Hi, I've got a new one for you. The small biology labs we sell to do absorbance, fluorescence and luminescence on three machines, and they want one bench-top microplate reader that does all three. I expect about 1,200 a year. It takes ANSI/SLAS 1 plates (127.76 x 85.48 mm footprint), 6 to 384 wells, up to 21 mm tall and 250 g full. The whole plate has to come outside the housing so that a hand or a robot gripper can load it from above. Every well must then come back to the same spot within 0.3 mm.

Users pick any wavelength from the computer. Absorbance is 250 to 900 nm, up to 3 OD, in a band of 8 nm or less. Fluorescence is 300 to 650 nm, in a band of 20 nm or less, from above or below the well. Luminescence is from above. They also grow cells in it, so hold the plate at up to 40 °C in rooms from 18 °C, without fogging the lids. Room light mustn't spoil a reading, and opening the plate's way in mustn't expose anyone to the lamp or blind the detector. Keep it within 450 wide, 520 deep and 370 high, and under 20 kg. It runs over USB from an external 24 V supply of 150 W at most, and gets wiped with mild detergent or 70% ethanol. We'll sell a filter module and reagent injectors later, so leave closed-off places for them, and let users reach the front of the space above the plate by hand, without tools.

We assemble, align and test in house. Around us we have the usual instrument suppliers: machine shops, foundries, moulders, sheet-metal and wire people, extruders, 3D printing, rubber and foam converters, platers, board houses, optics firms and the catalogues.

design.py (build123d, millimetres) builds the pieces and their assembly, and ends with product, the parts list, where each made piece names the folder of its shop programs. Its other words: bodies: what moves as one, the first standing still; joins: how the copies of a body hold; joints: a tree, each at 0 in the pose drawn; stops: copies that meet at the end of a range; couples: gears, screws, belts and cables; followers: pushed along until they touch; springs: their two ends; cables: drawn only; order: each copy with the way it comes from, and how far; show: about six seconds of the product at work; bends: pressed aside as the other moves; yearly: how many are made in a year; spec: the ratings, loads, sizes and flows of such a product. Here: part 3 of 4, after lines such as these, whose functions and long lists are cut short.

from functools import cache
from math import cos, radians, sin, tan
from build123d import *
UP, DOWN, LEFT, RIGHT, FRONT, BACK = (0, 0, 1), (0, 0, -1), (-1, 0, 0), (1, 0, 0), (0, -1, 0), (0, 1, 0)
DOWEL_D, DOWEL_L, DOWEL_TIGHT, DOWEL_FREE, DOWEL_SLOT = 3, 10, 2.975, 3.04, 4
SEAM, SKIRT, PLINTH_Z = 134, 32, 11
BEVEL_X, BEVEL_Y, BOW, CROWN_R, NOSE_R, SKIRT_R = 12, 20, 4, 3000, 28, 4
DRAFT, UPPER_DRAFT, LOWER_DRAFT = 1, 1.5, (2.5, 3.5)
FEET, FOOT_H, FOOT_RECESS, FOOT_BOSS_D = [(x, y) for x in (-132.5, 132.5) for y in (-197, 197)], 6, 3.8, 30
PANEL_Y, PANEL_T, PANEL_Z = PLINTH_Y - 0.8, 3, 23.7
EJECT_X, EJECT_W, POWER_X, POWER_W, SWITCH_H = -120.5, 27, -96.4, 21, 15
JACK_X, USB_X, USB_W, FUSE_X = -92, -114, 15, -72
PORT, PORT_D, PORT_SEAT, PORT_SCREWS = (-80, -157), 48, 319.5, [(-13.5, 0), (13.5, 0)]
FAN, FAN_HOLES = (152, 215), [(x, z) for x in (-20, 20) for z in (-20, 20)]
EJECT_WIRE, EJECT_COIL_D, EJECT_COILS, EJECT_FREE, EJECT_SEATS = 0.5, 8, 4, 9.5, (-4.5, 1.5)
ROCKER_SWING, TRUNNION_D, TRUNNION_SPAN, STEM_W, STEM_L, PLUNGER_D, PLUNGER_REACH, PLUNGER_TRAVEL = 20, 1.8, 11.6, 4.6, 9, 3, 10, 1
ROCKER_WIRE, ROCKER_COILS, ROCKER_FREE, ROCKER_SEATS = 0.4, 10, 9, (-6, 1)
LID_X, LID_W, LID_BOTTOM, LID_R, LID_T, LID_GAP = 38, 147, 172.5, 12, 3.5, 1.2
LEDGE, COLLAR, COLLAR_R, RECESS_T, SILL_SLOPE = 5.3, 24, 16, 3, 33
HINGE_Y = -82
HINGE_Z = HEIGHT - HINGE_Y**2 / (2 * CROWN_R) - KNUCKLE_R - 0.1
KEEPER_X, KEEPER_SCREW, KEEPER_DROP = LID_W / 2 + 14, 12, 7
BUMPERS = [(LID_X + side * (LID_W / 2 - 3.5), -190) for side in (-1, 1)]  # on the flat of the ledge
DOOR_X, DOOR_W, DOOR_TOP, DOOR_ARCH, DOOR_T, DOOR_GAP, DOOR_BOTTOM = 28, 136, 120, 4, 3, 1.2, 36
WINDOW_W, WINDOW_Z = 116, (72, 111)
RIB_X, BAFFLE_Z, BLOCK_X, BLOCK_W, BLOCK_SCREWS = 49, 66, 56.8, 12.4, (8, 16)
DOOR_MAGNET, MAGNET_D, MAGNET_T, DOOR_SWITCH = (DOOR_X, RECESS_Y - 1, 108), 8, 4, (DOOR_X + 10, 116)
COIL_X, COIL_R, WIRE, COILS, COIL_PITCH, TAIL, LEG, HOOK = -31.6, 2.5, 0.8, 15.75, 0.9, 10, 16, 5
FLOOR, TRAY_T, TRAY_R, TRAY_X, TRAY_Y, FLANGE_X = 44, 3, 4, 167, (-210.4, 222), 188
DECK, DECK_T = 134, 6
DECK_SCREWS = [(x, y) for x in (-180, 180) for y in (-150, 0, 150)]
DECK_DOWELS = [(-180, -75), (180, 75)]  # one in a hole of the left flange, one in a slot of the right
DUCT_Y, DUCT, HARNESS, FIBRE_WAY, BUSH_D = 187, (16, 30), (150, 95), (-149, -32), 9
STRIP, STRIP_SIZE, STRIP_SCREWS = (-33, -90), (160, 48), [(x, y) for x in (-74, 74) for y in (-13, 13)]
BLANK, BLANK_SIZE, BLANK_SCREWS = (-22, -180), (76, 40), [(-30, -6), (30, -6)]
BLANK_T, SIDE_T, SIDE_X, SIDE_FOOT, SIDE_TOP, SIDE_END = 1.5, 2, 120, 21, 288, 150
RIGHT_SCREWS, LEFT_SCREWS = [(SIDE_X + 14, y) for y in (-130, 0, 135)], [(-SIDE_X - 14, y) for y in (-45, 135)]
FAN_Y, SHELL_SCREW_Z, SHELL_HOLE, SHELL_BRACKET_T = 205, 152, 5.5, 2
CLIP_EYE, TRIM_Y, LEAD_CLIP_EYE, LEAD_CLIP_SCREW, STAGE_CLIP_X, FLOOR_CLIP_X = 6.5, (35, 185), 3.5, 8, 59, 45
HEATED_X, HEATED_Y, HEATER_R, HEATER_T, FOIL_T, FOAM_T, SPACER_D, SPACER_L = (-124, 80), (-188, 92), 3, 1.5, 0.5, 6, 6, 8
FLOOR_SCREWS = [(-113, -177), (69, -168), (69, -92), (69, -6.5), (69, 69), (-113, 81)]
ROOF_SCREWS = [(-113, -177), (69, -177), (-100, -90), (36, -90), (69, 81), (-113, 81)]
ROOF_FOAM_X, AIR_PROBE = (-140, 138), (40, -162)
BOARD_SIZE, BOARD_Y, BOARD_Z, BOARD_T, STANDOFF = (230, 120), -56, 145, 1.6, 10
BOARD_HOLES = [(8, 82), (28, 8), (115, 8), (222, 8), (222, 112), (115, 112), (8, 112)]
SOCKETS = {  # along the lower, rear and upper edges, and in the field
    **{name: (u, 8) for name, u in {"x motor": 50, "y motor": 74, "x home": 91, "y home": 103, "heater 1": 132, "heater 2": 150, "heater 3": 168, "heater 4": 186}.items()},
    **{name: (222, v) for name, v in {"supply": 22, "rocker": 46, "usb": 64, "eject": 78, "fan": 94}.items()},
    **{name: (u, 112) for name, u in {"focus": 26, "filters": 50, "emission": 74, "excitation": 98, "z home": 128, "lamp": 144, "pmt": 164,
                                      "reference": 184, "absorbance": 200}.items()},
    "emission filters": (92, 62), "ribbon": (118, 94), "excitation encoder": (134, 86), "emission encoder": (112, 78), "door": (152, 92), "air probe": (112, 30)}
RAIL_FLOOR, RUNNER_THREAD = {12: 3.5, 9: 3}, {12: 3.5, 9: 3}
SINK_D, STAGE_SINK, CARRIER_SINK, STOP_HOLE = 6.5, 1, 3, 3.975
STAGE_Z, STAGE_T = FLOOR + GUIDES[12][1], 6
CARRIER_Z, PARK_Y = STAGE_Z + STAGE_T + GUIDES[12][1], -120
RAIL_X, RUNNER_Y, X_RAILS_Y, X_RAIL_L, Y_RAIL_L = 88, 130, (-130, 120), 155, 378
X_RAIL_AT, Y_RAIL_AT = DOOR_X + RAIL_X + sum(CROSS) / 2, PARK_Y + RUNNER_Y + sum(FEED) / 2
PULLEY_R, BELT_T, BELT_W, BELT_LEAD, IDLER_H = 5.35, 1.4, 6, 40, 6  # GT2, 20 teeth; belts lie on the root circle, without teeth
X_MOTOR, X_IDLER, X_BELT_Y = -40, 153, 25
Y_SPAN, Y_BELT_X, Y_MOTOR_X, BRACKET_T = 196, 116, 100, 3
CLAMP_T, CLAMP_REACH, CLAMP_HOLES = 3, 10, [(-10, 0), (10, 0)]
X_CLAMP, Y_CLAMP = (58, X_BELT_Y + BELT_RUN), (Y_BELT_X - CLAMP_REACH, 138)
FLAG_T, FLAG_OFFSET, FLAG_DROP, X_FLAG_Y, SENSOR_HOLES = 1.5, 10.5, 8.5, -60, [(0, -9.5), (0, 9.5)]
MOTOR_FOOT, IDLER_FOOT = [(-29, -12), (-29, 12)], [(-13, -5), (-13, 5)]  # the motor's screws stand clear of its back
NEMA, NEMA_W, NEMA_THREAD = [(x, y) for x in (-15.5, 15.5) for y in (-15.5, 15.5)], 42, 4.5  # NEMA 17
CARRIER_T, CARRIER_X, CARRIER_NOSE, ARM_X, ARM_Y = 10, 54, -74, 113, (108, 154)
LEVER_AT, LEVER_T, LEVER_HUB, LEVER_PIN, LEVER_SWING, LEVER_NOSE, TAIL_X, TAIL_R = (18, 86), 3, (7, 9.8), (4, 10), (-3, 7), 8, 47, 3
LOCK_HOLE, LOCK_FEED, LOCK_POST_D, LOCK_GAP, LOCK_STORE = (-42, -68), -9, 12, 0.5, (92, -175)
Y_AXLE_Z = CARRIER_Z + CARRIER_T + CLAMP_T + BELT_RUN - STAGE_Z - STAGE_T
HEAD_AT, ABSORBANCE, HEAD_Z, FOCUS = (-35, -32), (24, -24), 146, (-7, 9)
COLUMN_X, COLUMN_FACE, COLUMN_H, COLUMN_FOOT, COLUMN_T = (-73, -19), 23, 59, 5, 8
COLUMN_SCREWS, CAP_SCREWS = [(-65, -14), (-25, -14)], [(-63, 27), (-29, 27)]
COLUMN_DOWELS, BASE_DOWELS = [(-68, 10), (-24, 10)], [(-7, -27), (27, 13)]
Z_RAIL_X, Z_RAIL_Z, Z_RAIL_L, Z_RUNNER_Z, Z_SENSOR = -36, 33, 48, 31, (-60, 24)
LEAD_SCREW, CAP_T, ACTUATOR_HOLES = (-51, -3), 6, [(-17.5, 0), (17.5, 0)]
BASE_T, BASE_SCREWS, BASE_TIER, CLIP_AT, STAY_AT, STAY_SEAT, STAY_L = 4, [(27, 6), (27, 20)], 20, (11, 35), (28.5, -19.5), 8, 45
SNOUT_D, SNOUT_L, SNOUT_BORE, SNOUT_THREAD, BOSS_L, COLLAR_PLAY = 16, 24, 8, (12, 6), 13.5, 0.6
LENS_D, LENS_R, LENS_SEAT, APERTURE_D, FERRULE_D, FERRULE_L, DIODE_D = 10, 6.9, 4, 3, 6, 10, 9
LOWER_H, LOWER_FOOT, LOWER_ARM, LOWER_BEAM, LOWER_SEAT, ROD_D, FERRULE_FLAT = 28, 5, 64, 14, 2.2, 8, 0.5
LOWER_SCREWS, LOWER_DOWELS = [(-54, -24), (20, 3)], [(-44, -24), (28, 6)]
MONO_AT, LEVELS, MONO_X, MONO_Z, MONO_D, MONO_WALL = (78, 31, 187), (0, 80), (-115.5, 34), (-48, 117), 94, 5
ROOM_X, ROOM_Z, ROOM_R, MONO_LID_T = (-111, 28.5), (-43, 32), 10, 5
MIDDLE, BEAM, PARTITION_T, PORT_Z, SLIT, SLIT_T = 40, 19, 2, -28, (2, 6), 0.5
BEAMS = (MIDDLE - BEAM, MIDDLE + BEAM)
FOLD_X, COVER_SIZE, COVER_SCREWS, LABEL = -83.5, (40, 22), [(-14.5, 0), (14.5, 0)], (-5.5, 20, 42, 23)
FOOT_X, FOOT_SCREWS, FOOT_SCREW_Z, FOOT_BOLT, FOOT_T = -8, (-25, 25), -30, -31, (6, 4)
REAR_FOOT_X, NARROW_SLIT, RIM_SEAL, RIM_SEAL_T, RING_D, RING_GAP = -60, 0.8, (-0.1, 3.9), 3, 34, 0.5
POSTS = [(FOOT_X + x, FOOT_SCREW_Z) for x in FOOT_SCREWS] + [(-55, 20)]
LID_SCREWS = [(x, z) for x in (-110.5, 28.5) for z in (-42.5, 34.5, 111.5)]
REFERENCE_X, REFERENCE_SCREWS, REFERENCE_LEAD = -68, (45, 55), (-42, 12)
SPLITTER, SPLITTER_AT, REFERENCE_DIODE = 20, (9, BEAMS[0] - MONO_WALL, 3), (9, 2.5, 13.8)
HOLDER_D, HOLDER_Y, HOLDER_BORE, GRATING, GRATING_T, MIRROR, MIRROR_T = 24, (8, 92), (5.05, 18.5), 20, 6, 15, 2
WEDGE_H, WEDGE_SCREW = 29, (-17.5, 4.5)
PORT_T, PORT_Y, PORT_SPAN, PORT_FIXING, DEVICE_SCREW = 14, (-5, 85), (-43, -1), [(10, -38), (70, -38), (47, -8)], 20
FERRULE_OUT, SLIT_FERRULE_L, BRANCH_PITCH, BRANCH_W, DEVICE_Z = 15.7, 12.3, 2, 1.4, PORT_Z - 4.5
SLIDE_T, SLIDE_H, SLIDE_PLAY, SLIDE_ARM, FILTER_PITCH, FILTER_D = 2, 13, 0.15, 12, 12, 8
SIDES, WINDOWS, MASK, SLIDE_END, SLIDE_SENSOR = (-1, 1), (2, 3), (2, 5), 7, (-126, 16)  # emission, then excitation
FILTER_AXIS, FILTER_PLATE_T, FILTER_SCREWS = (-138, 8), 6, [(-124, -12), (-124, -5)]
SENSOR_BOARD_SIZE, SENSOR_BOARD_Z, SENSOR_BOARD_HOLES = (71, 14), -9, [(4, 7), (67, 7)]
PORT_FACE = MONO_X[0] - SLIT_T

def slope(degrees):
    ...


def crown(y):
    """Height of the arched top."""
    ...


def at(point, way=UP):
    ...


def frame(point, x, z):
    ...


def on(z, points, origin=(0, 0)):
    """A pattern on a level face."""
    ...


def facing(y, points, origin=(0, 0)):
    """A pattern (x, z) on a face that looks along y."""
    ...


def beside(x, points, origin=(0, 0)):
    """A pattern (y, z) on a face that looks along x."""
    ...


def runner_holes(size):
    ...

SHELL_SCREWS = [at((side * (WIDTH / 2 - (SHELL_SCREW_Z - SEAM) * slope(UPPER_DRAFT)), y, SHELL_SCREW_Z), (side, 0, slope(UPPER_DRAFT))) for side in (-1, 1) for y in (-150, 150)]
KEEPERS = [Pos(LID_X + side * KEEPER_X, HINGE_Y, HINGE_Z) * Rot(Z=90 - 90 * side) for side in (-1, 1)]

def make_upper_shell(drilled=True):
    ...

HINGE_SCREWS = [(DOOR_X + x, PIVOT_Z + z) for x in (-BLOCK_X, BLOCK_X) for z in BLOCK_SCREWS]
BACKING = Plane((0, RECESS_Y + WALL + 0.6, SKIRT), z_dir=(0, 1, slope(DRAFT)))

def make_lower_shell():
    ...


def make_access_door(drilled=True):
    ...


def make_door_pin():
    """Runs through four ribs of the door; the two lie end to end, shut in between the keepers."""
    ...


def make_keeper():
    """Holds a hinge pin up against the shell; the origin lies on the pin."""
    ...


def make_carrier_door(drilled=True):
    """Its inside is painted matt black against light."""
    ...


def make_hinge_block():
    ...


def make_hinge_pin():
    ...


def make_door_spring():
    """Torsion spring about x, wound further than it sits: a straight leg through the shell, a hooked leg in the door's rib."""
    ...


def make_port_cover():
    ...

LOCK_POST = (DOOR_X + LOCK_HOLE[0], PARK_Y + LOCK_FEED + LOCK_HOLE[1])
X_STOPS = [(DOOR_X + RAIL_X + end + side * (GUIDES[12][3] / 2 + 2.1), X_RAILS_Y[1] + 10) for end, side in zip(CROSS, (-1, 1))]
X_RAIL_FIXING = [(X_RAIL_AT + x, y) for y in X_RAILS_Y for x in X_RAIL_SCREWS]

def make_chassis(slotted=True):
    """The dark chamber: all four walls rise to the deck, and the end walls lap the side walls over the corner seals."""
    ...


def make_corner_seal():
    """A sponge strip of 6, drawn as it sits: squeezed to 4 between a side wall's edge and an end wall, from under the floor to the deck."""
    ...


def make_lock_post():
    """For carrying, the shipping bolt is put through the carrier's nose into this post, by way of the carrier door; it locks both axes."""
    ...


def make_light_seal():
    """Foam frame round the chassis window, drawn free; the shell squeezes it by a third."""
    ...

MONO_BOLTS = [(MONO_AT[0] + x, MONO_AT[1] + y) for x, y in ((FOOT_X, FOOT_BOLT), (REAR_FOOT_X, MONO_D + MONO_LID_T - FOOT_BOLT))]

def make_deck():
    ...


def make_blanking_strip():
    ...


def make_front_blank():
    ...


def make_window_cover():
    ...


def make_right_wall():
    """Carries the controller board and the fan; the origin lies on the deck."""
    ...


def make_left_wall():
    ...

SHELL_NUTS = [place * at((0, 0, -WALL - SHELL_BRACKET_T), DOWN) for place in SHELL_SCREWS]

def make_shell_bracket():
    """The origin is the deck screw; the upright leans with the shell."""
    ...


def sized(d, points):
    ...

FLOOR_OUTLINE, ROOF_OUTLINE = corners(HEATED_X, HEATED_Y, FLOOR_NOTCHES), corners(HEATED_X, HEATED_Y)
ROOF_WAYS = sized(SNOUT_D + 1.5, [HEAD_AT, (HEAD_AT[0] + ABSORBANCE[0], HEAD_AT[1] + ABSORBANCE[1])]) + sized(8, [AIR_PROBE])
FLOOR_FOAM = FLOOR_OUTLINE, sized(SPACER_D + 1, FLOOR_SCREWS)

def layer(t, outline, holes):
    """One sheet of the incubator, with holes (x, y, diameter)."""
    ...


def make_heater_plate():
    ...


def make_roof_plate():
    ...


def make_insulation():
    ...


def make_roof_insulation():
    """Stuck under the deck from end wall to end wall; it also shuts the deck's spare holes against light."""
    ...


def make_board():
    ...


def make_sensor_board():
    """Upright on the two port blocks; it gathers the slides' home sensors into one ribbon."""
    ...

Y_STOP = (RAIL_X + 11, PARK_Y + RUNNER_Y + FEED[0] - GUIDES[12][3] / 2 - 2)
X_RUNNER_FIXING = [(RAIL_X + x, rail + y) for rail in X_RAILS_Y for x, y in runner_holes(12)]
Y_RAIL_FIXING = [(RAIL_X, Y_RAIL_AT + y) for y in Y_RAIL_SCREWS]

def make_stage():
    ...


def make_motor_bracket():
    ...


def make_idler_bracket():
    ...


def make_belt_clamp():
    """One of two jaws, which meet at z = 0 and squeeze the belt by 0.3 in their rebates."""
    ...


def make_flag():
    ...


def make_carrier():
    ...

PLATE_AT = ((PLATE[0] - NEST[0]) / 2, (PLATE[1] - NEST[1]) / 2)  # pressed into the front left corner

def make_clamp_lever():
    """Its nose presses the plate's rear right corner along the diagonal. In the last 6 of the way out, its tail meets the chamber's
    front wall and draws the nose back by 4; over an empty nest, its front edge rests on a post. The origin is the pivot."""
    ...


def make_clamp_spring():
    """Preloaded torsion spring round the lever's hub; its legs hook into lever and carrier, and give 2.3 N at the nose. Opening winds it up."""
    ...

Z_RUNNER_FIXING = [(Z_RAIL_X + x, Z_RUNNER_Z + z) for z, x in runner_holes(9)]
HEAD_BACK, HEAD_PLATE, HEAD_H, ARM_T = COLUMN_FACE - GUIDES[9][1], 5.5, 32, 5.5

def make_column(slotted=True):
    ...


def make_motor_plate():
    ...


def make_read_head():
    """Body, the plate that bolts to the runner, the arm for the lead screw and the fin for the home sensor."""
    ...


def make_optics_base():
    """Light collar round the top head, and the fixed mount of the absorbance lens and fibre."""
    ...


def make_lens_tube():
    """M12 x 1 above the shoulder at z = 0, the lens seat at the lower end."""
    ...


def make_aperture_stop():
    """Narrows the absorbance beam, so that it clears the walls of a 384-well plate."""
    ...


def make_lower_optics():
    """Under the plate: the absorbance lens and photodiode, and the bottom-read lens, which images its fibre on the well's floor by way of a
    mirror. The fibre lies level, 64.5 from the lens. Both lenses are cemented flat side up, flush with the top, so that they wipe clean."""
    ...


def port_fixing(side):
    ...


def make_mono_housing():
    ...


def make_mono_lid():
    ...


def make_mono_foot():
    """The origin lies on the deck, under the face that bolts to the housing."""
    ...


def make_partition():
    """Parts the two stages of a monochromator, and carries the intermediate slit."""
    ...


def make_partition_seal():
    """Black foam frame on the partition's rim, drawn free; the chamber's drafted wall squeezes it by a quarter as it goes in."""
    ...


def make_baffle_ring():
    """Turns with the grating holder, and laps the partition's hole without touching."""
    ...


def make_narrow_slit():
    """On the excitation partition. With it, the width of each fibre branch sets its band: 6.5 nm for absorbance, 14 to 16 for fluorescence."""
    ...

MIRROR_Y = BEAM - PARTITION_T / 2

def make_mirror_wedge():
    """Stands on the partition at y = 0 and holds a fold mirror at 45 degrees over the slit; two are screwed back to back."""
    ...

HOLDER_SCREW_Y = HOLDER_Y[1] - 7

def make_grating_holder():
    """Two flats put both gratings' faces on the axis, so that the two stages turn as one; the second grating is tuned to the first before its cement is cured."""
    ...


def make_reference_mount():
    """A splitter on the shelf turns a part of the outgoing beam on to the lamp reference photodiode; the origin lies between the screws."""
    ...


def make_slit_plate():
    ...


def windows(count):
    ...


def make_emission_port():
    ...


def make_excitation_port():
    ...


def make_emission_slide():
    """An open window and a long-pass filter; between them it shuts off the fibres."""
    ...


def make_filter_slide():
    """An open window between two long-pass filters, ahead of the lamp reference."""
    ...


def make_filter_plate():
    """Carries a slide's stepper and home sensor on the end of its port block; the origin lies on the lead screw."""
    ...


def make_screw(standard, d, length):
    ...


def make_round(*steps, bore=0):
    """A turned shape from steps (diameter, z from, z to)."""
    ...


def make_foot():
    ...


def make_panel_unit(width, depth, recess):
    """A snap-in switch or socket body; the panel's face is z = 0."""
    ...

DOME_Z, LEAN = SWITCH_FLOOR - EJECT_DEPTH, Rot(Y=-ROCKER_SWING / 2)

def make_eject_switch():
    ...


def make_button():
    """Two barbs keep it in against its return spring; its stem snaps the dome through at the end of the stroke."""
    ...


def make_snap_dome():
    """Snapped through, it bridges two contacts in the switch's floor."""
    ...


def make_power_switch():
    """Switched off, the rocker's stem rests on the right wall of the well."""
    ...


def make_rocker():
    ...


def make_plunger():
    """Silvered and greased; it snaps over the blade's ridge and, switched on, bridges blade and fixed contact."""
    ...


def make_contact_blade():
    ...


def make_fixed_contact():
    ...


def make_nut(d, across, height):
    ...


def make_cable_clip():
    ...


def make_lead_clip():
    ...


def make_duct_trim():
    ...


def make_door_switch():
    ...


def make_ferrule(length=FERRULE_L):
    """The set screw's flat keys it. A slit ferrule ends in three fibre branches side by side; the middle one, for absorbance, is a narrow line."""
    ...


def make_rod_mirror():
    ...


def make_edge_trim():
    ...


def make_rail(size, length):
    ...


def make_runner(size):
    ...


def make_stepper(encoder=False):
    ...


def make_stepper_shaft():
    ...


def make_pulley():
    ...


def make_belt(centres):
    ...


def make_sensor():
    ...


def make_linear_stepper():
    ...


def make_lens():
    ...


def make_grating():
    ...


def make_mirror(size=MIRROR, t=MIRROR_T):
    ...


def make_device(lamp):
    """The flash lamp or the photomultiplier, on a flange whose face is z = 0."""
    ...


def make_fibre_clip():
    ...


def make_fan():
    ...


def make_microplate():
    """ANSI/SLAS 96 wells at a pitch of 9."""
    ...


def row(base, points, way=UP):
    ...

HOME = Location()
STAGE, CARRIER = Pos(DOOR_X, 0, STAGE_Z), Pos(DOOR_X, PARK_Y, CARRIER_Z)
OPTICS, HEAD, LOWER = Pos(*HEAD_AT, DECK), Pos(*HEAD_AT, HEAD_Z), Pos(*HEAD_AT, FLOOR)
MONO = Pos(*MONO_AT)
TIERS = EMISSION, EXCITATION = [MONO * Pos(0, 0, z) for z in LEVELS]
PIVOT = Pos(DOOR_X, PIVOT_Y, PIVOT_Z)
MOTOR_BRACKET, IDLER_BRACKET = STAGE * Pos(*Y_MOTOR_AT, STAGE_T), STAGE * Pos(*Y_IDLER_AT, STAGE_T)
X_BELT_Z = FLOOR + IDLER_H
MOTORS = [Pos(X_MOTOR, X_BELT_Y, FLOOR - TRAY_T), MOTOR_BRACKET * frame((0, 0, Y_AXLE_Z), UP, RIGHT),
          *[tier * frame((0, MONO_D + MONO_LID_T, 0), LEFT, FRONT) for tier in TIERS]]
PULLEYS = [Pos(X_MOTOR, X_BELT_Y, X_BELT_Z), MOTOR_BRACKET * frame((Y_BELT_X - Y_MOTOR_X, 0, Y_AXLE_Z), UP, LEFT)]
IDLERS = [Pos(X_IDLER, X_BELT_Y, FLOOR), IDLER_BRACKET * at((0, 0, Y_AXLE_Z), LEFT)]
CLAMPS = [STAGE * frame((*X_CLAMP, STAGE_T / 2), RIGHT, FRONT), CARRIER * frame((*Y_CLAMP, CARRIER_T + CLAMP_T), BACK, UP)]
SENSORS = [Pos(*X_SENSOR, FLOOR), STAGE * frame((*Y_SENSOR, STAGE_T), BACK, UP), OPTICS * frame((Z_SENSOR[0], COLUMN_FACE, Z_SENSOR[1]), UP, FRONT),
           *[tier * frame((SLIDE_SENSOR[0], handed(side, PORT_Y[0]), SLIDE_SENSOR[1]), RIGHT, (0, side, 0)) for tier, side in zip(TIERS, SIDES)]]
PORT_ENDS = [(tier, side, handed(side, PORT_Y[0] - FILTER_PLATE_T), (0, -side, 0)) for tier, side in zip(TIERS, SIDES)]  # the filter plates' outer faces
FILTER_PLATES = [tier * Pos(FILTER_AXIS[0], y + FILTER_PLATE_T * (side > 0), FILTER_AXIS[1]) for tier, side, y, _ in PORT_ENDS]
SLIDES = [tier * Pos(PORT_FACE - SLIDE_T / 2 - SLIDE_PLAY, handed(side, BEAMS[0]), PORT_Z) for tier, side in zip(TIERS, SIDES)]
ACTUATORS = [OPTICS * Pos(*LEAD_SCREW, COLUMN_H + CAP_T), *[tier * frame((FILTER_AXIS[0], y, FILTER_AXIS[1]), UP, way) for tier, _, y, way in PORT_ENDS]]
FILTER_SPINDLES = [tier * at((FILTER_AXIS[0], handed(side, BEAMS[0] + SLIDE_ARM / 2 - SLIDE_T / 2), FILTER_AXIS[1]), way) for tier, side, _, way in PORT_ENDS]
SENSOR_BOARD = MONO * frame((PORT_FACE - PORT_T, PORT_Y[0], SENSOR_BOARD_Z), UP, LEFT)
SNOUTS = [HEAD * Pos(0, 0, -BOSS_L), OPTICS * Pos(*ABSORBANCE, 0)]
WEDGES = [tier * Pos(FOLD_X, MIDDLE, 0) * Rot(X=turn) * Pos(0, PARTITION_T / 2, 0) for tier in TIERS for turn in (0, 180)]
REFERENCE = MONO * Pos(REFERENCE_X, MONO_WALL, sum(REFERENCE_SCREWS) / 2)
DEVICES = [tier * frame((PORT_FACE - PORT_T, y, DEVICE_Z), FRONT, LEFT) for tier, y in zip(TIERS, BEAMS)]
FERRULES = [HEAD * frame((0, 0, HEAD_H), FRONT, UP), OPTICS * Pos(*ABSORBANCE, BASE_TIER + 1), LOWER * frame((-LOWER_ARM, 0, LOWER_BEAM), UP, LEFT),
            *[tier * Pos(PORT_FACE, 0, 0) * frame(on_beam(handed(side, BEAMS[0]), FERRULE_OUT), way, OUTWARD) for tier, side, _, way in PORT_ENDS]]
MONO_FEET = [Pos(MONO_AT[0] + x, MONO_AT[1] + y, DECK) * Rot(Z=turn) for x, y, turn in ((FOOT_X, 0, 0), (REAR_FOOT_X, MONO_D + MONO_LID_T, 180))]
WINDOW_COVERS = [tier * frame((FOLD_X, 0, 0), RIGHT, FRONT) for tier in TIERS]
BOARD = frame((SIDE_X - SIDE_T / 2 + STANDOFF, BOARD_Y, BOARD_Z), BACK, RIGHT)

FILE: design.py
EJECT, POWER, USB, FUSE = (frame((x, way[1] * PANEL_Y, PANEL_Z), RIGHT, way) for x, way in ((EJECT_X, FRONT), (POWER_X, FRONT), (USB_X, BACK), (FUSE_X, BACK)))
PLUNGER = POWER * LEAN
JACK = frame((JACK_X, PANEL_Y, PANEL_Z), RIGHT, BACK)
MICROPLATE, LEVER = CARRIER * Pos(*PLATE_AT, CARRIER_T), CARRIER * Pos(*LEVER_AT, CARRIER_T)
FLOOR_PLATE_Z, ROOF_PLATE_Z = FLOOR + SPACER_L, DECK - DECK_T - SPACER_L - HEATER_T
INNER_X, INNER_Y = TRAY_X - TRAY_T, TRAY_Y[0] + TRAY_T
REED = frame((DOOR_SWITCH[0], INNER_Y, DOOR_SWITCH[1]), RIGHT, BACK)
CORNERS = [(x, y) for x, y in DECK_SCREWS if y]

PLACES = {
    "Foot": row(HOME, on(FOOT_H, FEET)),
    "Keeper": KEEPERS,
    "Door pin": [Pos(LID_X, HINGE_Y, HINGE_Z) * Rot(Z=turn) for turn in (180, 0)],
    "Bumper": [at((x, y, crown(y) - LEDGE), (0, -y / CROWN_R, -1)) for x, y in BUMPERS],
    "Insert": row(HOME, on(PORT_SEAT, PORT_SCREWS, PORT)),
    "Hinge block": [PIVOT * Pos(x, 0, 0) for x in (-BLOCK_X, BLOCK_X)],
    "Clinch nut": row(HOME, on(FLOOR, FEET)) + row(HOME, on(DECK - DECK_T - TRAY_T, DECK_SCREWS), DOWN) + SHELL_NUTS,
    "Cable clip": [frame((110, INNER_Y, 113), RIGHT, FRONT), *[frame((INNER_X, y, 112), BACK, RIGHT) for y in (-150, -20)], frame((INNER_X, HARNESS[1], 90), UP, RIGHT)],
    "Lead clip": [STAGE * Pos(STAGE_CLIP_X, Y_SPAN, STAGE_T), Pos(FLOOR_CLIP_X, Y_SPAN, FLOOR)],
    "Corner seal": [Pos(side * (INNER_X + TRAY_T / 2), y, 0) for side in (-1, 1) for y in (INNER_Y + TRAY_R / 2, TRAY_Y[1] - TRAY_T - TRAY_R / 2)],
    "Dowel": row(LOWER, on(LOWER_FOOT - DOWEL_L, LOWER_DOWELS)) + row(HOME, on(DECK - DOWEL_L, DECK_DOWELS))
    + row(OPTICS, on(COLUMN_FOOT - DOWEL_L, COLUMN_DOWELS) + on(BASE_T - DOWEL_L, BASE_DOWELS)),
    "Standoff": row(HOME, on(FLOOR - TRAY_T, X_STOPS)) + row(BOARD, on(-STANDOFF, BOARD_HOLES)),
    "Shell bracket": [Pos(x, y, DECK) * Rot(Z=180 * (x < 0)) for x, y in CORNERS],
    "Heater spacer": row(HOME, on(FLOOR, FLOOR_SCREWS) + on(ROOF_PLATE_Z + HEATER_T, ROOF_SCREWS)),
    "X rail": row(HOME, on(FLOOR, [(X_RAIL_AT, y) for y in X_RAILS_Y])),
    "X runner": row(HOME, on(FLOOR, [(DOOR_X + RAIL_X, y) for y in X_RAILS_Y])),
    "Belt clamp": [place * Rot(Y=turn) for place in CLAMPS for turn in (180, 0)],
    "Flag": [STAGE * Pos(RAIL_X, X_FLAG_Y, 0), CARRIER * frame((*Y_CLAMP, 0), FRONT, UP)],
    "Lens": [place * at((0, 0, LENS_SEAT - SNOUT_L - stop), DOWN) for place, stop in zip(SNOUTS, (0, SLIT_T))]
    + row(LOWER, on(LOWER_H, [(0, 0), ABSORBANCE]), DOWN),
    "Photodiode": [LOWER * Pos(*ABSORBANCE, 6), REFERENCE * at(REFERENCE_DIODE, BACK)],
    "Grating": [tier * Pos(0, y, 0) for tier in TIERS for y in BEAMS],
    "Lead bush": [LOWER * Pos(*ABSORBANCE, -TRAY_T), MONO * at((*REFERENCE_LEAD, MONO_Z[1]), DOWN)],
    "Fold mirror": [place * Pos(0, MIRROR_Y, 0) * Rot(Z=45) for place in WEDGES],
    "Stepper": MOTORS[:2], "Stepper shaft": MOTORS[:2], "Grating stepper": MOTORS[2:], "Grating shaft": MOTORS[2:],
    "Pulley": PULLEYS, "Idler": IDLERS, "Idler axle": IDLERS, "Home sensor": SENSORS,
    "Lens tube": SNOUTS, "Fibre ferrule": FERRULES[:3], "Slit ferrule": FERRULES[3:],
    "Monochromator foot": MONO_FEET, "Window cover": WINDOW_COVERS, "Mirror wedge": WEDGES,
    "Partition": [tier * Pos(0, MIDDLE, 0) for tier in TIERS],
    "Partition seal": [tier * frame((0, MIDDLE + PARTITION_T / 2 + RIM_SEAL_T, 0), RIGHT, FRONT) for tier in TIERS],
    "Baffle ring": [tier * at((0, MIDDLE + PARTITION_T / 2 + RING_GAP, 0), BACK) for tier in TIERS],
    "Grating holder": TIERS,
    "Slit plate": [EMISSION * Pos(PORT_FACE, 2 * MIDDLE, 0) * Rot(Z=180), EXCITATION * Pos(MONO_X[0], 0, 0)],
    "Filter": [SLIDES[tier] * at((-SLIDE_T / 2 + 0.25, SIDES[tier] * (2 * BEAM + windows(WINDOWS[tier])[k]), 0), RIGHT) for tier, k in ((0, 0), (1, 0), (1, 2))],
    "Filter plate": FILTER_PLATES, "Filter stepper": ACTUATORS[1:], "Filter spindle": FILTER_SPINDLES,
    "Spindle nut": [place * at((0, 0, -SLIDE_T), DOWN) for place in FILTER_SPINDLES],
}

# Set screws, spindles, lens tubes and the screws of stage and carrier go in with threadlocker
SCREWS = {
    "Foot screw": ("ISO7380", 4, 45, row(HOME, on(FOOT_RECESS, FEET), DOWN)),
    "Shell screw": ("ISO7380", 4, 8, SHELL_SCREWS),
    "Keeper screw": ("TAPPING", 2.9, 9.5, [place * at((0, y, -KEEPER_DROP - 3), DOWN) for place in KEEPERS for y in (-KEEPER_SCREW, KEEPER_SCREW)]),
    "Port screw": ("ISO4762", 3, 6, row(HOME, on(PORT_SEAT + 1.8, PORT_SCREWS, PORT))),
    "Hinge screw": ("ISO7045", 3, 10, [at((x, BACKING.origin.Y - (z - SKIRT - 2) * slope(DRAFT), z), BACK) for x, z in HINGE_SCREWS]),
    "Deck screw": ("ISO4762", 4, 14, [at((x, y, DECK + 2 * bool(y))) for x, y in DECK_SCREWS]),
    "Strip screw": ("ISO7045", 4, 8, row(HOME, on(DECK + BLANK_T, STRIP_SCREWS, STRIP))),
    "Blank screw": ("ISO7045", 3, 6, row(HOME, on(DECK + BLANK_T, BLANK_SCREWS, BLANK))),
    "Wall screw": ("ISO7045", 4, 8, row(HOME, on(DECK + SIDE_T, RIGHT_SCREWS + LEFT_SCREWS))),
    "Board screw": ("ISO7045", 3, 6, row(BOARD, on(BOARD_T, BOARD_HOLES))),
    "Fan screw": ("TAPPING", 3.9, 13, row(HOME, facing(FAN_Y + SIDE_T, FAN_HOLES, FAN), BACK)),
    "Heater screw": ("ISO7045", 3, 14, row(HOME, on(FLOOR_PLATE_Z + HEATER_T, FLOOR_SCREWS)) + row(HOME, on(ROOF_PLATE_Z, ROOF_SCREWS), DOWN)),
    "Post screw": ("ISO4762", 4, 12, row(HOME, on(FLOOR - TRAY_T, [LOCK_POST]), DOWN)),
    "Sensor board screw": ("ISO7045", 3, 6, row(SENSOR_BOARD, on(BOARD_T, SENSOR_BOARD_HOLES))),
    "X rail screw": ("ISO4762", 3, 8, row(HOME, on(FLOOR + RAIL_FLOOR[12], X_RAIL_FIXING))),
    "Y rail screw": ("ISO4762", 3, 8, row(STAGE, on(STAGE_T + RAIL_FLOOR[12], Y_RAIL_FIXING))),
    "Z rail screw": ("ISO4762", 3, 10, row(OPTICS, facing(COLUMN_FACE - RAIL_FLOOR[9], [(0, -10), (0, 10)], (Z_RAIL_X, Z_RAIL_Z)), FRONT)),

    "Stage screw": ("ISO7380", 3, 8, row(STAGE, on(STAGE_T - STAGE_SINK, X_RUNNER_FIXING))),
    "Carrier screw": ("ISO4762", 3, 10, row(CARRIER, on(CARRIER_T - CARRIER_SINK, runner_holes(12), (RAIL_X, RUNNER_Y)))),
    "Head screw": ("ISO4762", 3, 8, row(OPTICS, facing(HEAD_BACK - HEAD_PLATE, Z_RUNNER_FIXING), FRONT)),
    "Belt motor screw": ("ISO4762", 3, 6, [place * Pos(x, y, BRACKET_T) for place in MOTORS[:2] for x, y in NEMA]),
    "Grating motor screw": ("ISO4762", 3, 8, [place * Pos(x, y, MONO_LID_T) for place in MOTORS[2:] for x, y in NEMA]),
    "Pulley screw": ("ISO4026", 3, 6, [place * at((8, 0, 7.5), RIGHT) for place in PULLEYS]),
    "Idler screw": ("ISO7045", 3, 14, [place * Pos(0, 0, 10.5) for place in IDLERS]),
    "Bracket screw": ("ISO4762", 3, 8, row(MOTOR_BRACKET, on(BRACKET_T, MOTOR_FOOT)) + row(IDLER_BRACKET, on(BRACKET_T, IDLER_FOOT))),
    "X clamp screw": ("ISO4762", 3, 12, row(CLAMPS[0], on(CLAMP_T, CLAMP_HOLES))),
    "Y clamp screw": ("ISO4762", 3, 10, row(CLAMPS[1], on(CLAMP_T, CLAMP_HOLES))),
    "Flag screw": ("ISO7380", 3, 6, [screw for place in PLACES["Flag"] for screw in row(place, on(-FLAG_T, CLAMP_HOLES), DOWN)]),
    "Sensor screw": ("ISO7045", 3, 6, [place * Pos(x, y, 3) for place in SENSORS for x, y in SENSOR_HOLES]),
    "Clip screw": ("ISO7045", 3, 6, [place * Pos(0, LEAD_CLIP_SCREW, 1) for place in PLACES["Lead clip"]]),
    "Column screw": ("ISO4762", 4, 10, row(OPTICS, on(COLUMN_FOOT, COLUMN_SCREWS))),
    "Motor plate screw": ("ISO4762", 3, 12, row(OPTICS, on(COLUMN_H + CAP_T, CAP_SCREWS))),
    "Actuator screw": ("ISO7045", 3, 6, [place * Pos(x, y, 1) for place in ACTUATORS for x, y in ACTUATOR_HOLES]),
    "Base screw": ("ISO7045", 3, 10, row(OPTICS, on(BASE_T, BASE_SCREWS))),
    "Fibre clip screw": ("ISO7045", 3, 6, [OPTICS * at((CLIP_AT[0], ABSORBANCE[1] - 0.5, CLIP_AT[1]), FRONT)]),
    "Lower optics screw": ("ISO4762", 3, 8, row(LOWER, on(LOWER_FOOT, LOWER_SCREWS))),
    "Ferrule screw": ("ISO4026", 3, 6, [place * at((FERRULE_D / 2 - FERRULE_FLAT + 6, 0, -FERRULE_L / 2), RIGHT) for place in FERRULES]),
    "Lid screw": ("ISO4762", 3, 12, row(MONO, facing(MONO_D + MONO_LID_T, LID_SCREWS), BACK)),
    "Partition screw": ("ISO4762", 3, 8, [tier * at(p, BACK) for tier in TIERS for p in facing(MIDDLE + PARTITION_T / 2, POSTS)]),
    "Wedge screw": ("ISO4762", 3, 40, [place * at((WEDGE_SCREW[0], WEDGE_H, WEDGE_SCREW[1]), BACK) for place in WEDGES]),
    "Holder screw": ("ISO4026", 3, 10, [tier * at((-HOLDER_D / 2, HOLDER_SCREW_Y, 0), LEFT) for tier in TIERS]),
    "Reference screw": ("ISO4762", 3, 8, row(MONO, facing(3, [(REFERENCE_X, z) for z in REFERENCE_SCREWS]), FRONT)),
    "Cover screw": ("ISO7045", 3, 6, [place * Pos(x, y, BLANK_T) for place in WINDOW_COVERS for x, y in COVER_SCREWS]),
    "Port block screw": ("ISO4762", 3, 16, [tier * at(p, LEFT) for tier, side in zip(TIERS, SIDES) for p in beside(PORT_FACE - PORT_T + 4, port_fixing(side))]),
    "Device screw": ("ISO4762", 3, 8, [place * Pos(x, 0, 3) for place in DEVICES for x in (-DEVICE_SCREW, DEVICE_SCREW)]),
    "Filter plate screw": ("ISO7045", 3, 12, [tier * at(p, way) for tier, _, y, way in PORT_ENDS for p in facing(y, FILTER_SCREWS)]),
    "Mono foot screw": ("ISO4762", 4, 12, [place * at((x, -FOOT_T[0], MONO_AT[2] + FOOT_SCREW_Z - DECK), FRONT) for place in MONO_FEET for x in FOOT_SCREWS]),
    "Mono bolt": ("ISO4762", 6, 10, row(HOME, on(DECK + FOOT_T[1], MONO_BOLTS))),
}


def copies(part, places):
    return [place * part for place in places]


def screws(name):
    return copies(make_screw(*SCREWS[name][:3]), SCREWS[name][3])


if __name__ == "__main__":
    assembly = Compound(children=[
        HOME * make_lower_shell(),  # Lower shell-1
        HOME * make_upper_shell(),  # Upper shell-1
        HOME * make_access_door(),  # Access door-1
        HOME * make_carrier_door(),  # Carrier door-1
        Pos(*PORT, PORT_SEAT) * make_port_cover(),  # Port cover-1
        *copies(make_foot(), PLACES["Foot"]),  # Foot
        *copies(make_keeper(), KEEPERS),  # Keeper
        *copies(make_door_pin(), PLACES["Door pin"]),  # Door pin
        *copies(make_round((8, -2, 0)), PLACES["Bumper"]),  # Bumper
        *copies(make_round((4, -5, 0), bore=3), PLACES["Insert"]),  # Insert
        *copies(make_hinge_block(), PLACES["Hinge block"]),  # Hinge block
        PIVOT * make_hinge_pin(),  # Hinge pin-1
        PIVOT * Pos(COIL_X, 0, 0) * make_door_spring(),  # Door spring-1
        at(DOOR_MAGNET, FRONT) * make_round((MAGNET_D, 0, MAGNET_T)),  # Door magnet-1
        REED * make_door_switch(),  # Door switch-1
        EJECT * make_eject_switch(),  # Eject switch-1
        EJECT * make_button(),  # Eject button-1
        EJECT * make_round((EJECT_COIL_D, *EJECT_SEATS), bore=EJECT_COIL_D - 2 * EJECT_WIRE),  # Eject spring-1
        EJECT * Pos(0, 0, DOME_Z) * make_snap_dome(),  # Snap dome-1
        POWER * make_power_switch(),  # Power switch-1
        POWER * make_rocker(),  # Power rocker-1
        PLUNGER * make_plunger(),  # Rocker plunger-1
        PLUNGER * make_round((PLUNGER_D, *ROCKER_SEATS), bore=PLUNGER_D - 2 * ROCKER_WIRE),  # Rocker spring-1
        POWER * make_contact_blade(),  # Contact blade-1
        POWER * make_fixed_contact(),  # Fixed contact-1
        USB * make_panel_unit(USB_W, 17, 9),  # USB socket-1
        FUSE * make_panel_unit(USB_W, 28, 1),  # Fuse holder-1
        JACK * make_round((6.5, -13, -8), (8, -8, 0), (10, 0, 2), bore=5.6),  # Power jack-1
        JACK * Pos(0, 0, -PANEL_T - 4.15) * make_nut(8, 13, 4),  # Jack nut-1
        HOME * make_chassis(),  # Chassis-1
        *copies(make_corner_seal(), PLACES["Corner seal"]),  # Corner seal
        Pos(*LOCK_POST, FLOOR) * make_lock_post(),  # Lock post-1
        Pos(*LOCK_STORE, DECK) * make_round((4, -16, 0), (16, 0, 3.5)),  # Shipping bolt-1
        *copies(make_round((DOWEL_D, 0, DOWEL_L)), PLACES["Dowel"]),  # Dowel
        frame((DOOR_X, TRAY_Y[0], sum(WINDOW_Z) / 2), RIGHT, FRONT) * make_light_seal(),  # Light seal-1
        *copies(make_round((5.4, -0.9, 0), (7.9, 0, 2), bore=4), PLACES["Clinch nut"]),  # Clinch nut
        *copies(make_round((4.2, 0, STANDOFF), bore=3), PLACES["Standoff"]),  # Standoff
        Pos(0, 0, DECK) * make_deck(),  # Deck-1
        Pos(*STRIP, DECK) * make_blanking_strip(),  # Blanking strip-1
        Pos(*BLANK, DECK) * make_front_blank(),  # Front blank-1
        Pos(0, 0, DECK) * make_right_wall(),  # Right wall-1
        Pos(SIDE_X, 0, SIDE_TOP) * make_edge_trim(),  # Edge trim-1
        *copies(make_cable_clip(), PLACES["Cable clip"]),  # Cable clip
        *copies(make_lead_clip(), PLACES["Lead clip"]),  # Lead clip
        Pos(FLANGE_X, DUCT_Y, DECK) * make_duct_trim(),  # Duct trim-1
        at((*FIBRE_WAY, DECK), DOWN) * make_round((13, -2, 0), (BUSH_D + 0.3, 0, 8), bore=5),  # Fibre bush-1
        Pos(0, 0, DECK) * make_left_wall(),  # Left wall-1
        *copies(make_shell_bracket(), PLACES["Shell bracket"]),  # Shell bracket
        Pos(*HARNESS, DECK) * make_round((17, -DECK_T - 2, -DECK_T), (16, -DECK_T, 0), (20, 0, 2), bore=12),  # Grommet-1
        Pos(0, 0, FLOOR_PLATE_Z) * make_heater_plate(),  # Heater plate-1
        Pos(0, 0, FLOOR_PLATE_Z - FOIL_T) * layer(FOIL_T, *FLOOR_FOAM),  # Foil heater-1
        Pos(0, 0, FLOOR) * make_insulation(),  # Insulation-1
        Pos(0, 0, ROOF_PLATE_Z) * make_roof_plate(),  # Roof plate-1
        Pos(0, 0, ROOF_PLATE_Z + HEATER_T) * layer(FOIL_T, ROOF_OUTLINE, ROOF_WAYS + sized(SPACER_D + 1, ROOF_SCREWS)),  # Roof heater-1
        Pos(0, 0, DECK - DECK_T - FOAM_T) * make_roof_insulation(),  # Roof insulation-1
        *copies(make_round((SPACER_D, 0, SPACER_L), bore=3.2), PLACES["Heater spacer"]),  # Heater spacer
        Pos(*AIR_PROBE, DECK) * make_round((3, -22, -6), (6, -6, 0), (10, 0, 4)),  # Air probe-1
        BOARD * make_board(),  # Controller board-1
        frame((FAN[0], FAN_Y, FAN[1]), RIGHT, FRONT) * make_fan(),  # Fan-1
        *copies(make_rail(12, X_RAIL_L), PLACES["X rail"]),  # X rail
        *copies(make_runner(12), PLACES["X runner"]),  # X runner
        STAGE * frame((RAIL_X, Y_RAIL_AT, STAGE_T), BACK, UP) * make_rail(12, Y_RAIL_L),  # Y rail-1
        STAGE * frame((RAIL_X, PARK_Y + RUNNER_Y, STAGE_T), BACK, UP) * make_runner(12),  # Y runner-1
        *copies(make_stepper(), MOTORS[:2]),  # Stepper
        *copies(make_stepper_shaft(), MOTORS[:2]),  # Stepper shaft
        *copies(make_stepper(encoder=True), MOTORS[2:]),  # Grating stepper
        *copies(make_stepper_shaft(), MOTORS[2:]),  # Grating shaft
        Pos(X_MOTOR, X_BELT_Y, FLOOR) * make_round((34, 0, 1), bore=5.2),  # Spill washer-1
        *copies(make_pulley(), PULLEYS),  # Pulley
        *copies(make_round((7, 0, 1.5), (5, 1.5, 10.5), bore=3.1), IDLERS),  # Idler axle
        *copies(make_round((18, 1.6, 2.5), (2 * PULLEY_R, 2.5, 9.5), (18, 9.5, 10.4), bore=5.04), IDLERS),  # Idler
        Pos((X_MOTOR + X_IDLER) / 2, X_BELT_Y, X_BELT_Z) * make_belt(X_IDLER - X_MOTOR),  # X belt-1
        STAGE * frame((Y_BELT_X, 0, STAGE_T + Y_AXLE_Z), BACK, RIGHT) * make_belt(2 * Y_SPAN),  # Y belt-1
        STAGE * make_stage(),  # Stage-1
        STAGE * Pos(*Y_STOP, 0) * make_round((4, 0, 16)),  # Stop pin-1
        MOTOR_BRACKET * make_motor_bracket(),  # Motor bracket-1
        IDLER_BRACKET * make_idler_bracket(),  # Idler bracket-1
        *copies(make_belt_clamp(), PLACES["Belt clamp"]),  # Belt clamp
        *copies(make_flag(), PLACES["Flag"]),  # Flag
        *copies(make_sensor(), SENSORS),  # Home sensor
        CARRIER * make_carrier(),  # Carrier-1
        LEVER * make_clamp_lever(),  # Clamp lever-1
        LEVER * make_clamp_spring(),  # Clamp spring-1
        LEVER * make_round((3, -6, 0), (LEVER_PIN[0], 0, LEVER_PIN[1]), (9, LEVER_PIN[1], LEVER_PIN[1] + 2.5)),  # Clamp pivot-1
        MICROPLATE * make_microplate(),  # Microplate-1
        OPTICS * make_column(),  # Focus column-1
        OPTICS * Pos(0, 0, COLUMN_H) * make_motor_plate(),  # Motor plate-1
        OPTICS * frame((Z_RAIL_X, COLUMN_FACE, Z_RAIL_Z), UP, FRONT) * make_rail(9, Z_RAIL_L),  # Z rail-1
        OPTICS * frame((Z_RAIL_X, COLUMN_FACE, Z_RUNNER_Z), UP, FRONT) * make_runner(9),  # Z runner-1
        ACTUATORS[0] * make_linear_stepper(),  # Focus stepper-1
        HEAD * Pos(*LEAD_SCREW, ARM_T) * make_round((3, -5, 0), (3.5, 0, 82)),  # Focus spindle-1
        HEAD * make_read_head(),  # Read head-1
        OPTICS * make_optics_base(),  # Optics base-1
        OPTICS * Pos(CLIP_AT[0], ABSORBANCE[1] + 0.5, CLIP_AT[1]) * make_fibre_clip(),  # Fibre clip-1
        LOWER * make_lower_optics(),  # Lower optics-1
        LOWER * make_rod_mirror(),  # Rod mirror-1
        OPTICS * Pos(*STAY_AT, BASE_TIER - STAY_SEAT) * make_round((DOWEL_D, 0, STAY_L)),  # Fibre stay-1
        *copies(make_lens_tube(), SNOUTS),  # Lens tube
        SNOUTS[1] * at((0, 0, LENS_SEAT - SNOUT_L), DOWN) * make_aperture_stop(),  # Aperture stop-1
        *copies(make_lens(), PLACES["Lens"]),  # Lens
        *copies(make_round((DIODE_D, 0, 6)), PLACES["Photodiode"]),
        *copies(make_round((13, -2, 0), (DIODE_D + 0.3, 0, 8), bore=2), PLACES["Lead bush"]),  # Lead bush
        *copies(make_ferrule(), PLACES["Fibre ferrule"]),  # Fibre ferrule
        *copies(make_ferrule(SLIT_FERRULE_L), PLACES["Slit ferrule"]),  # Slit ferrule
        MONO * make_mono_housing(),  # Monochromator housing-1
        MONO * Pos(0, MONO_D, 0) * make_mono_lid(),  # Monochromator lid-1
        *copies(make_mono_foot(), MONO_FEET),  # Monochromator foot
        *copies(make_window_cover(), WINDOW_COVERS),  # Window cover
        *copies(make_partition(), PLACES["Partition"]),  # Partition
        *copies(make_partition_seal(), PLACES["Partition seal"]),  # Partition seal
        *copies(make_baffle_ring(), PLACES["Baffle ring"]),  # Baffle ring
        EXCITATION * frame((FOLD_X, MIDDLE + PARTITION_T / 2, 0), RIGHT, BACK) * make_narrow_slit(),  # Narrow slit-1
        *copies(make_mirror_wedge(), WEDGES),  # Mirror wedge
        *copies(make_mirror(), PLACES["Fold mirror"]),  # Fold mirror
        *copies(make_grating_holder(), TIERS),  # Grating holder
        *copies(make_grating(), PLACES["Grating"]),  # Grating
        REFERENCE * make_reference_mount(),  # Reference mount-1
        REFERENCE * Pos(*SPLITTER_AT) * Rot(Z=45) * Pos(0, 0, SPLITTER / 2) * make_mirror(SPLITTER, 1),  # Beam splitter-1
        *copies(make_slit_plate(), PLACES["Slit plate"]),  # Slit plate
        EMISSION * Pos(PORT_FACE, 0, 0) * make_emission_port(),  # Emission port-1
        EXCITATION * Pos(PORT_FACE, 0, 0) * make_excitation_port(),  # Excitation port-1
        DEVICES[0] * make_device(lamp=False),
        DEVICES[1] * make_device(lamp=True),  # Flash lamp-1
        SLIDES[0] * make_emission_slide(),  # Emission slide-1
        SLIDES[1] * make_filter_slide(),  # Filter slide-1
        *copies(make_round((FILTER_D, 0, 1.5)), PLACES["Filter"]),  # Filter
        *copies(make_filter_plate(), FILTER_PLATES),  # Filter plate
        *copies(make_linear_stepper(), PLACES["Filter stepper"]),  # Filter stepper
        *copies(make_round((3, -4, 0), (3.5, 0, 72)), FILTER_SPINDLES),  # Filter spindle
        *copies(make_nut(3, 5.5, 1.5), PLACES["Spindle nut"]),  # Spindle nut
        SENSOR_BOARD * make_sensor_board(),  # Sensor board-1
        *screws("Foot screw"),  # Foot screw
        *screws("Shell screw"),  # Shell screw
        *screws("Keeper screw"),  # Keeper screw
        *screws("Port screw"),  # Port screw
        *screws("Hinge screw"),  # Hinge screw
        *screws("Deck screw"),  # Deck screw
        *screws("Strip screw"),  # Strip screw
        *screws("Blank screw"),  # Blank screw
        *screws("Wall screw"),  # Wall screw
        *screws("Board screw"),  # Board screw
        *screws("Fan screw"),  # Fan screw
        *screws("Heater screw"),  # Heater screw
        *screws("Post screw"),  # Post screw
        *screws("Sensor board screw"),  # Sensor board screw
        *screws("X rail screw"),  # X rail screw
        *screws("Y rail screw"),  # Y rail screw
        *screws("Z rail screw"),  # Z rail screw
        *screws("Stage screw"),  # Stage screw
        *screws("Carrier screw"),  # Carrier screw
        *screws("Head screw"),  # Head screw
        *screws("Belt motor screw"),  # Belt motor screw
        *screws("Grating motor screw"),  # Grating motor screw
        *screws("Pulley screw"),  # Pulley screw
        *screws("Idler screw"),  # Idler screw
        *screws("Bracket screw"),  # Bracket screw
        *screws("X clamp screw"),  # X clamp screw
        *screws("Y clamp screw"),  # Y clamp screw
        *screws("Flag screw"),  # Flag screw
        *screws("Sensor screw"),  # Sensor screw
        *screws("Clip screw"),  # Clip screw
        *screws("Column screw"),  # Column screw
        *screws("Motor plate screw"),  # Motor plate screw
        *screws("Actuator screw"),  # Actuator screw
        *screws("Base screw"),  # Base screw
        *screws("Fibre clip screw"),  # Fibre clip screw
        *screws("Lower optics screw"),  # Lower optics screw
        *screws("Ferrule screw"),  # Ferrule screw
        *screws("Lid screw"),  # Lid screw
        *screws("Partition screw"),  # Partition screw
        *screws("Wedge screw"),  # Wedge screw
        *screws("Holder screw"),  # Holder screw
        *screws("Reference screw"),  # Reference screw
        *screws("Cover screw"),  # Cover screw
        *screws("Port block screw"),  # Port block screw
        *screws("Device screw"),  # Device screw
        *screws("Filter plate screw"),  # Filter plate screw
        *screws("Mono foot screw"),  # Mono foot screw
        *screws("Mono bolt"),  # Mono bolt
    ])


def places(name):
    return SCREWS[name][3] if name in SCREWS else PLACES.get(name, [HOME])


def named(text):
    """Copies from "Foot, Lens:1:2": all of a piece, or those with the numbers given."""
    items = [item.split(":") for item in text.split(", ")]
    return [f"{name}-{k}" for name, *numbers in items for k in numbers or range(1, len(places(name)) + 1)]


def put(text, way=None, travel=60, **more):
    return [{"put": named(text)} | ({"from": list(way), "travel": travel} if way else {}) | more]


def fit(text, travel=None, **more):
    """Steps that bring copies in along their own z axes."""
    steps = {}
    for copy in named(text):
        name, _, k = copy.rpartition("-")
        way = tuple(round(v, 4) for v in places(name)[int(k) - 1].z_axis.direction)
        steps.setdefault(way, {"put": [], "from": list(way), "travel": travel or SCREWS[name][2] + 1} | more)["put"].append(copy)
    return list(steps.values())


def group(name, way, travel, *steps):
    """Built aside, and brought in from one way; without a travel, way is a path of several moves."""
    return [{"group": name, "steps": sum(steps, [])}, {"put": ["@" + name]} | ({"from": list(way), "travel": travel} if travel else {"path": way})]


def join(how, first, second):
    first, second = named(first), named(second)
    return [[a, second[k * len(second) // len(first)], how] for k, a in enumerate(first)]


def joint(name, kind, on, place, **more):
    """A joint along or about the z axis of a place; the body that it moves has its name."""
    return {"name": name, "type": kind, "on": on, "moves": name, "at": list(place.position), "axis": list(place.z_axis.direction)} | more


def act(name, moved, grip, point, by, *curve):
    return {"act": name, "joint": moved, "from": curve[0][0], "to": curve[-1][0], "grip": named(grip)[0], "at": point, "hold": "Lower shell-1", "by": by,
            "curve": curve, "source": "worked"}


def spot(place, x=0, y=0, z=0):
    return tuple((place * Pos(x, y, z)).position)


def cable(d, *route, finish="black rubber", stiff=False):
    """Runs through points of the frame, or through (body, point); a stiff one bends in arcs."""
    bodies, points = zip(*[(p[0], Vector(p[1])) if len(p) == 2 else ("frame", Vector(p)) for p in route])
    steps = [(b - a) / (b - a).length**(2 * stiff) for a, b in zip(points, points[1:])]
    ways = [(a + b).normalized() for a, b in zip(steps[:1] + steps, steps + steps[-1:])]
    return {"d": d, "finish": finish, "through": [[body, list(p), list(way)] for body, p, way in zip(bodies, points, ways)]}


def lead(socket, d, *route, pin=(0, 0), **more):
    """A cable that ends in a socket of the board; a single wire ends on a pin, so far from its middle."""
    return cable(d, *route, *[spot(BOARD * Pos(*pin), *SOCKETS[socket], z) for z in (24, 12, BOARD_T)], **more)


def fibre(*route, to):
    return cable(5, *route, *tail(to)[::-1], stiff=True)


def duct(k):
    """Lane k from under the chassis, round its corner and up through the deck's duct."""
    return [(x, DUCT_Y + 4.4 * (k - 2.5), z) for x, z in ((148, 30), (163, 38.4), (173, 46), (177, 80), (177, DECK + 8))]


def grommet(k):
    """Lane k of eight through the deck's grommet."""
    x, y = HARNESS[0] + 3.8 * cos(radians(45 * k)), HARNESS[1] + 3.8 * sin(radians(45 * k))
    return [(x, y, DECK - 12), (x, y, DECK + 3)]


def clipped(k, lane=0):
    """Through cable clip k, in one of five lanes."""
    return [spot(PLACES["Cable clip"][k], x, 3 * cos(radians(72 * lane)), 3 * sin(radians(72 * lane)) - CLIP_EYE) for x in (-7, 7)]

def flexing(lane):
    """From the clip on the stage in a rolling loop to the clip on the floor, behind the carrier's reach, and along the wall to the grommet."""
    moving, fixed = ([spot(place, x, lane, LEAD_CLIP_EYE) for x in (4, -4)] for place in PLACES["Lead clip"])
    y, (high, low) = Y_SPAN + lane, (moving[0][2], fixed[0][2])
    loop = [("stage", p) for p in (*moving, (FLOOR_CLIP_X - 10, y, high), (FLOOR_CLIP_X - 22, y, (high + low) / 2))]
    return [*loop, (FLOOR_CLIP_X - 11, y, low), *fixed[::-1], (110, y - 8, low), (152 + 2 * lane, 170, low), (155 + 2 * lane, 112, low), (157, 98 + lane, 62)]


def over(y, start=-40):
    """Across the monochromators and the right wall."""
    return [(x, y, z) for x, z in ((-40, 309), (105, 309), (150, 290)) if x >= start]


def tail(k):
    """Where fibres leave ferrule k."""
    return [spot(FERRULES[k], z=z) for z in (4, 12)]


# The fibres are two branched bundles of 0.1 mm silica, drawn as one cable for each way that light takes
# Each lead has as many cores as its socket has pins; those of the stage are one flat flexing cable
TOP_TAIL = [("focus", p) for p in tail(0)]
RISE = spot(FERRULES[2], z=4)[0] - FIBRE_WAY[0]  # the radius in which the bottom bundle turns up to the deck
BOTTOM_TAIL = [spot(FERRULES[2], RISE * (1 - cos(radians(a))), 0, 4 + RISE * sin(radians(a))) for a in (0, 30, 60, 90)] + [(*FIBRE_WAY, z) for z in (DECK, 170)]
FLOOR_LEAD, ROOF_LEAD = FLOOR_PLATE_Z - FOIL_T / 2, ROOF_PLATE_Z + HEATER_T + FOIL_T / 2
CABLES = [
    fibre(*TOP_TAIL, (-51, -44, 239), (-80, -41, 257), (-112, -10, 256), (-103, 35, 236), (-82, 49, 231), to=4),
    fibre(*TOP_TAIL, (-50, -31, 230), (-75, -18, 246), (-107, 16, 239), (-114, 51, 197), (-100, 78, 162), (-83, 87, 153), to=3),
    fibre(*tail(1), spot(FERRULES[1], z=26), (-26, -65, 224), (-76, -60, 255), (-115, -9, 249), (-102, 34, 235), (-80, 49, 231), to=4),
    fibre(*BOTTOM_TAIL, (-153, -39, 221), (-139, -21, 264), (-119, 12, 270), (-108, 44, 239), (-113, 63, 195), (-101, 79, 165), (-85, 86, 155), to=3),
    fibre(*BOTTOM_TAIL, (-152, -51, 221), (-137, -42, 267), (-127, -18, 280), (-117, 21, 268), (-96, 45, 238), (-84, 49, 233), to=4),
    cable(4, spot(JACK, z=-13), spot(JACK, z=-24), spot(JACK, 6, 0, -38), spot(FUSE, -4, 0, -36), spot(FUSE, -4, 0, -28)),
    lead("supply", 4, spot(FUSE, 4, 0, -28), spot(FUSE, 4, 0, -34), (-45, 180, 24), (120, 184, 26), *duct(3)),
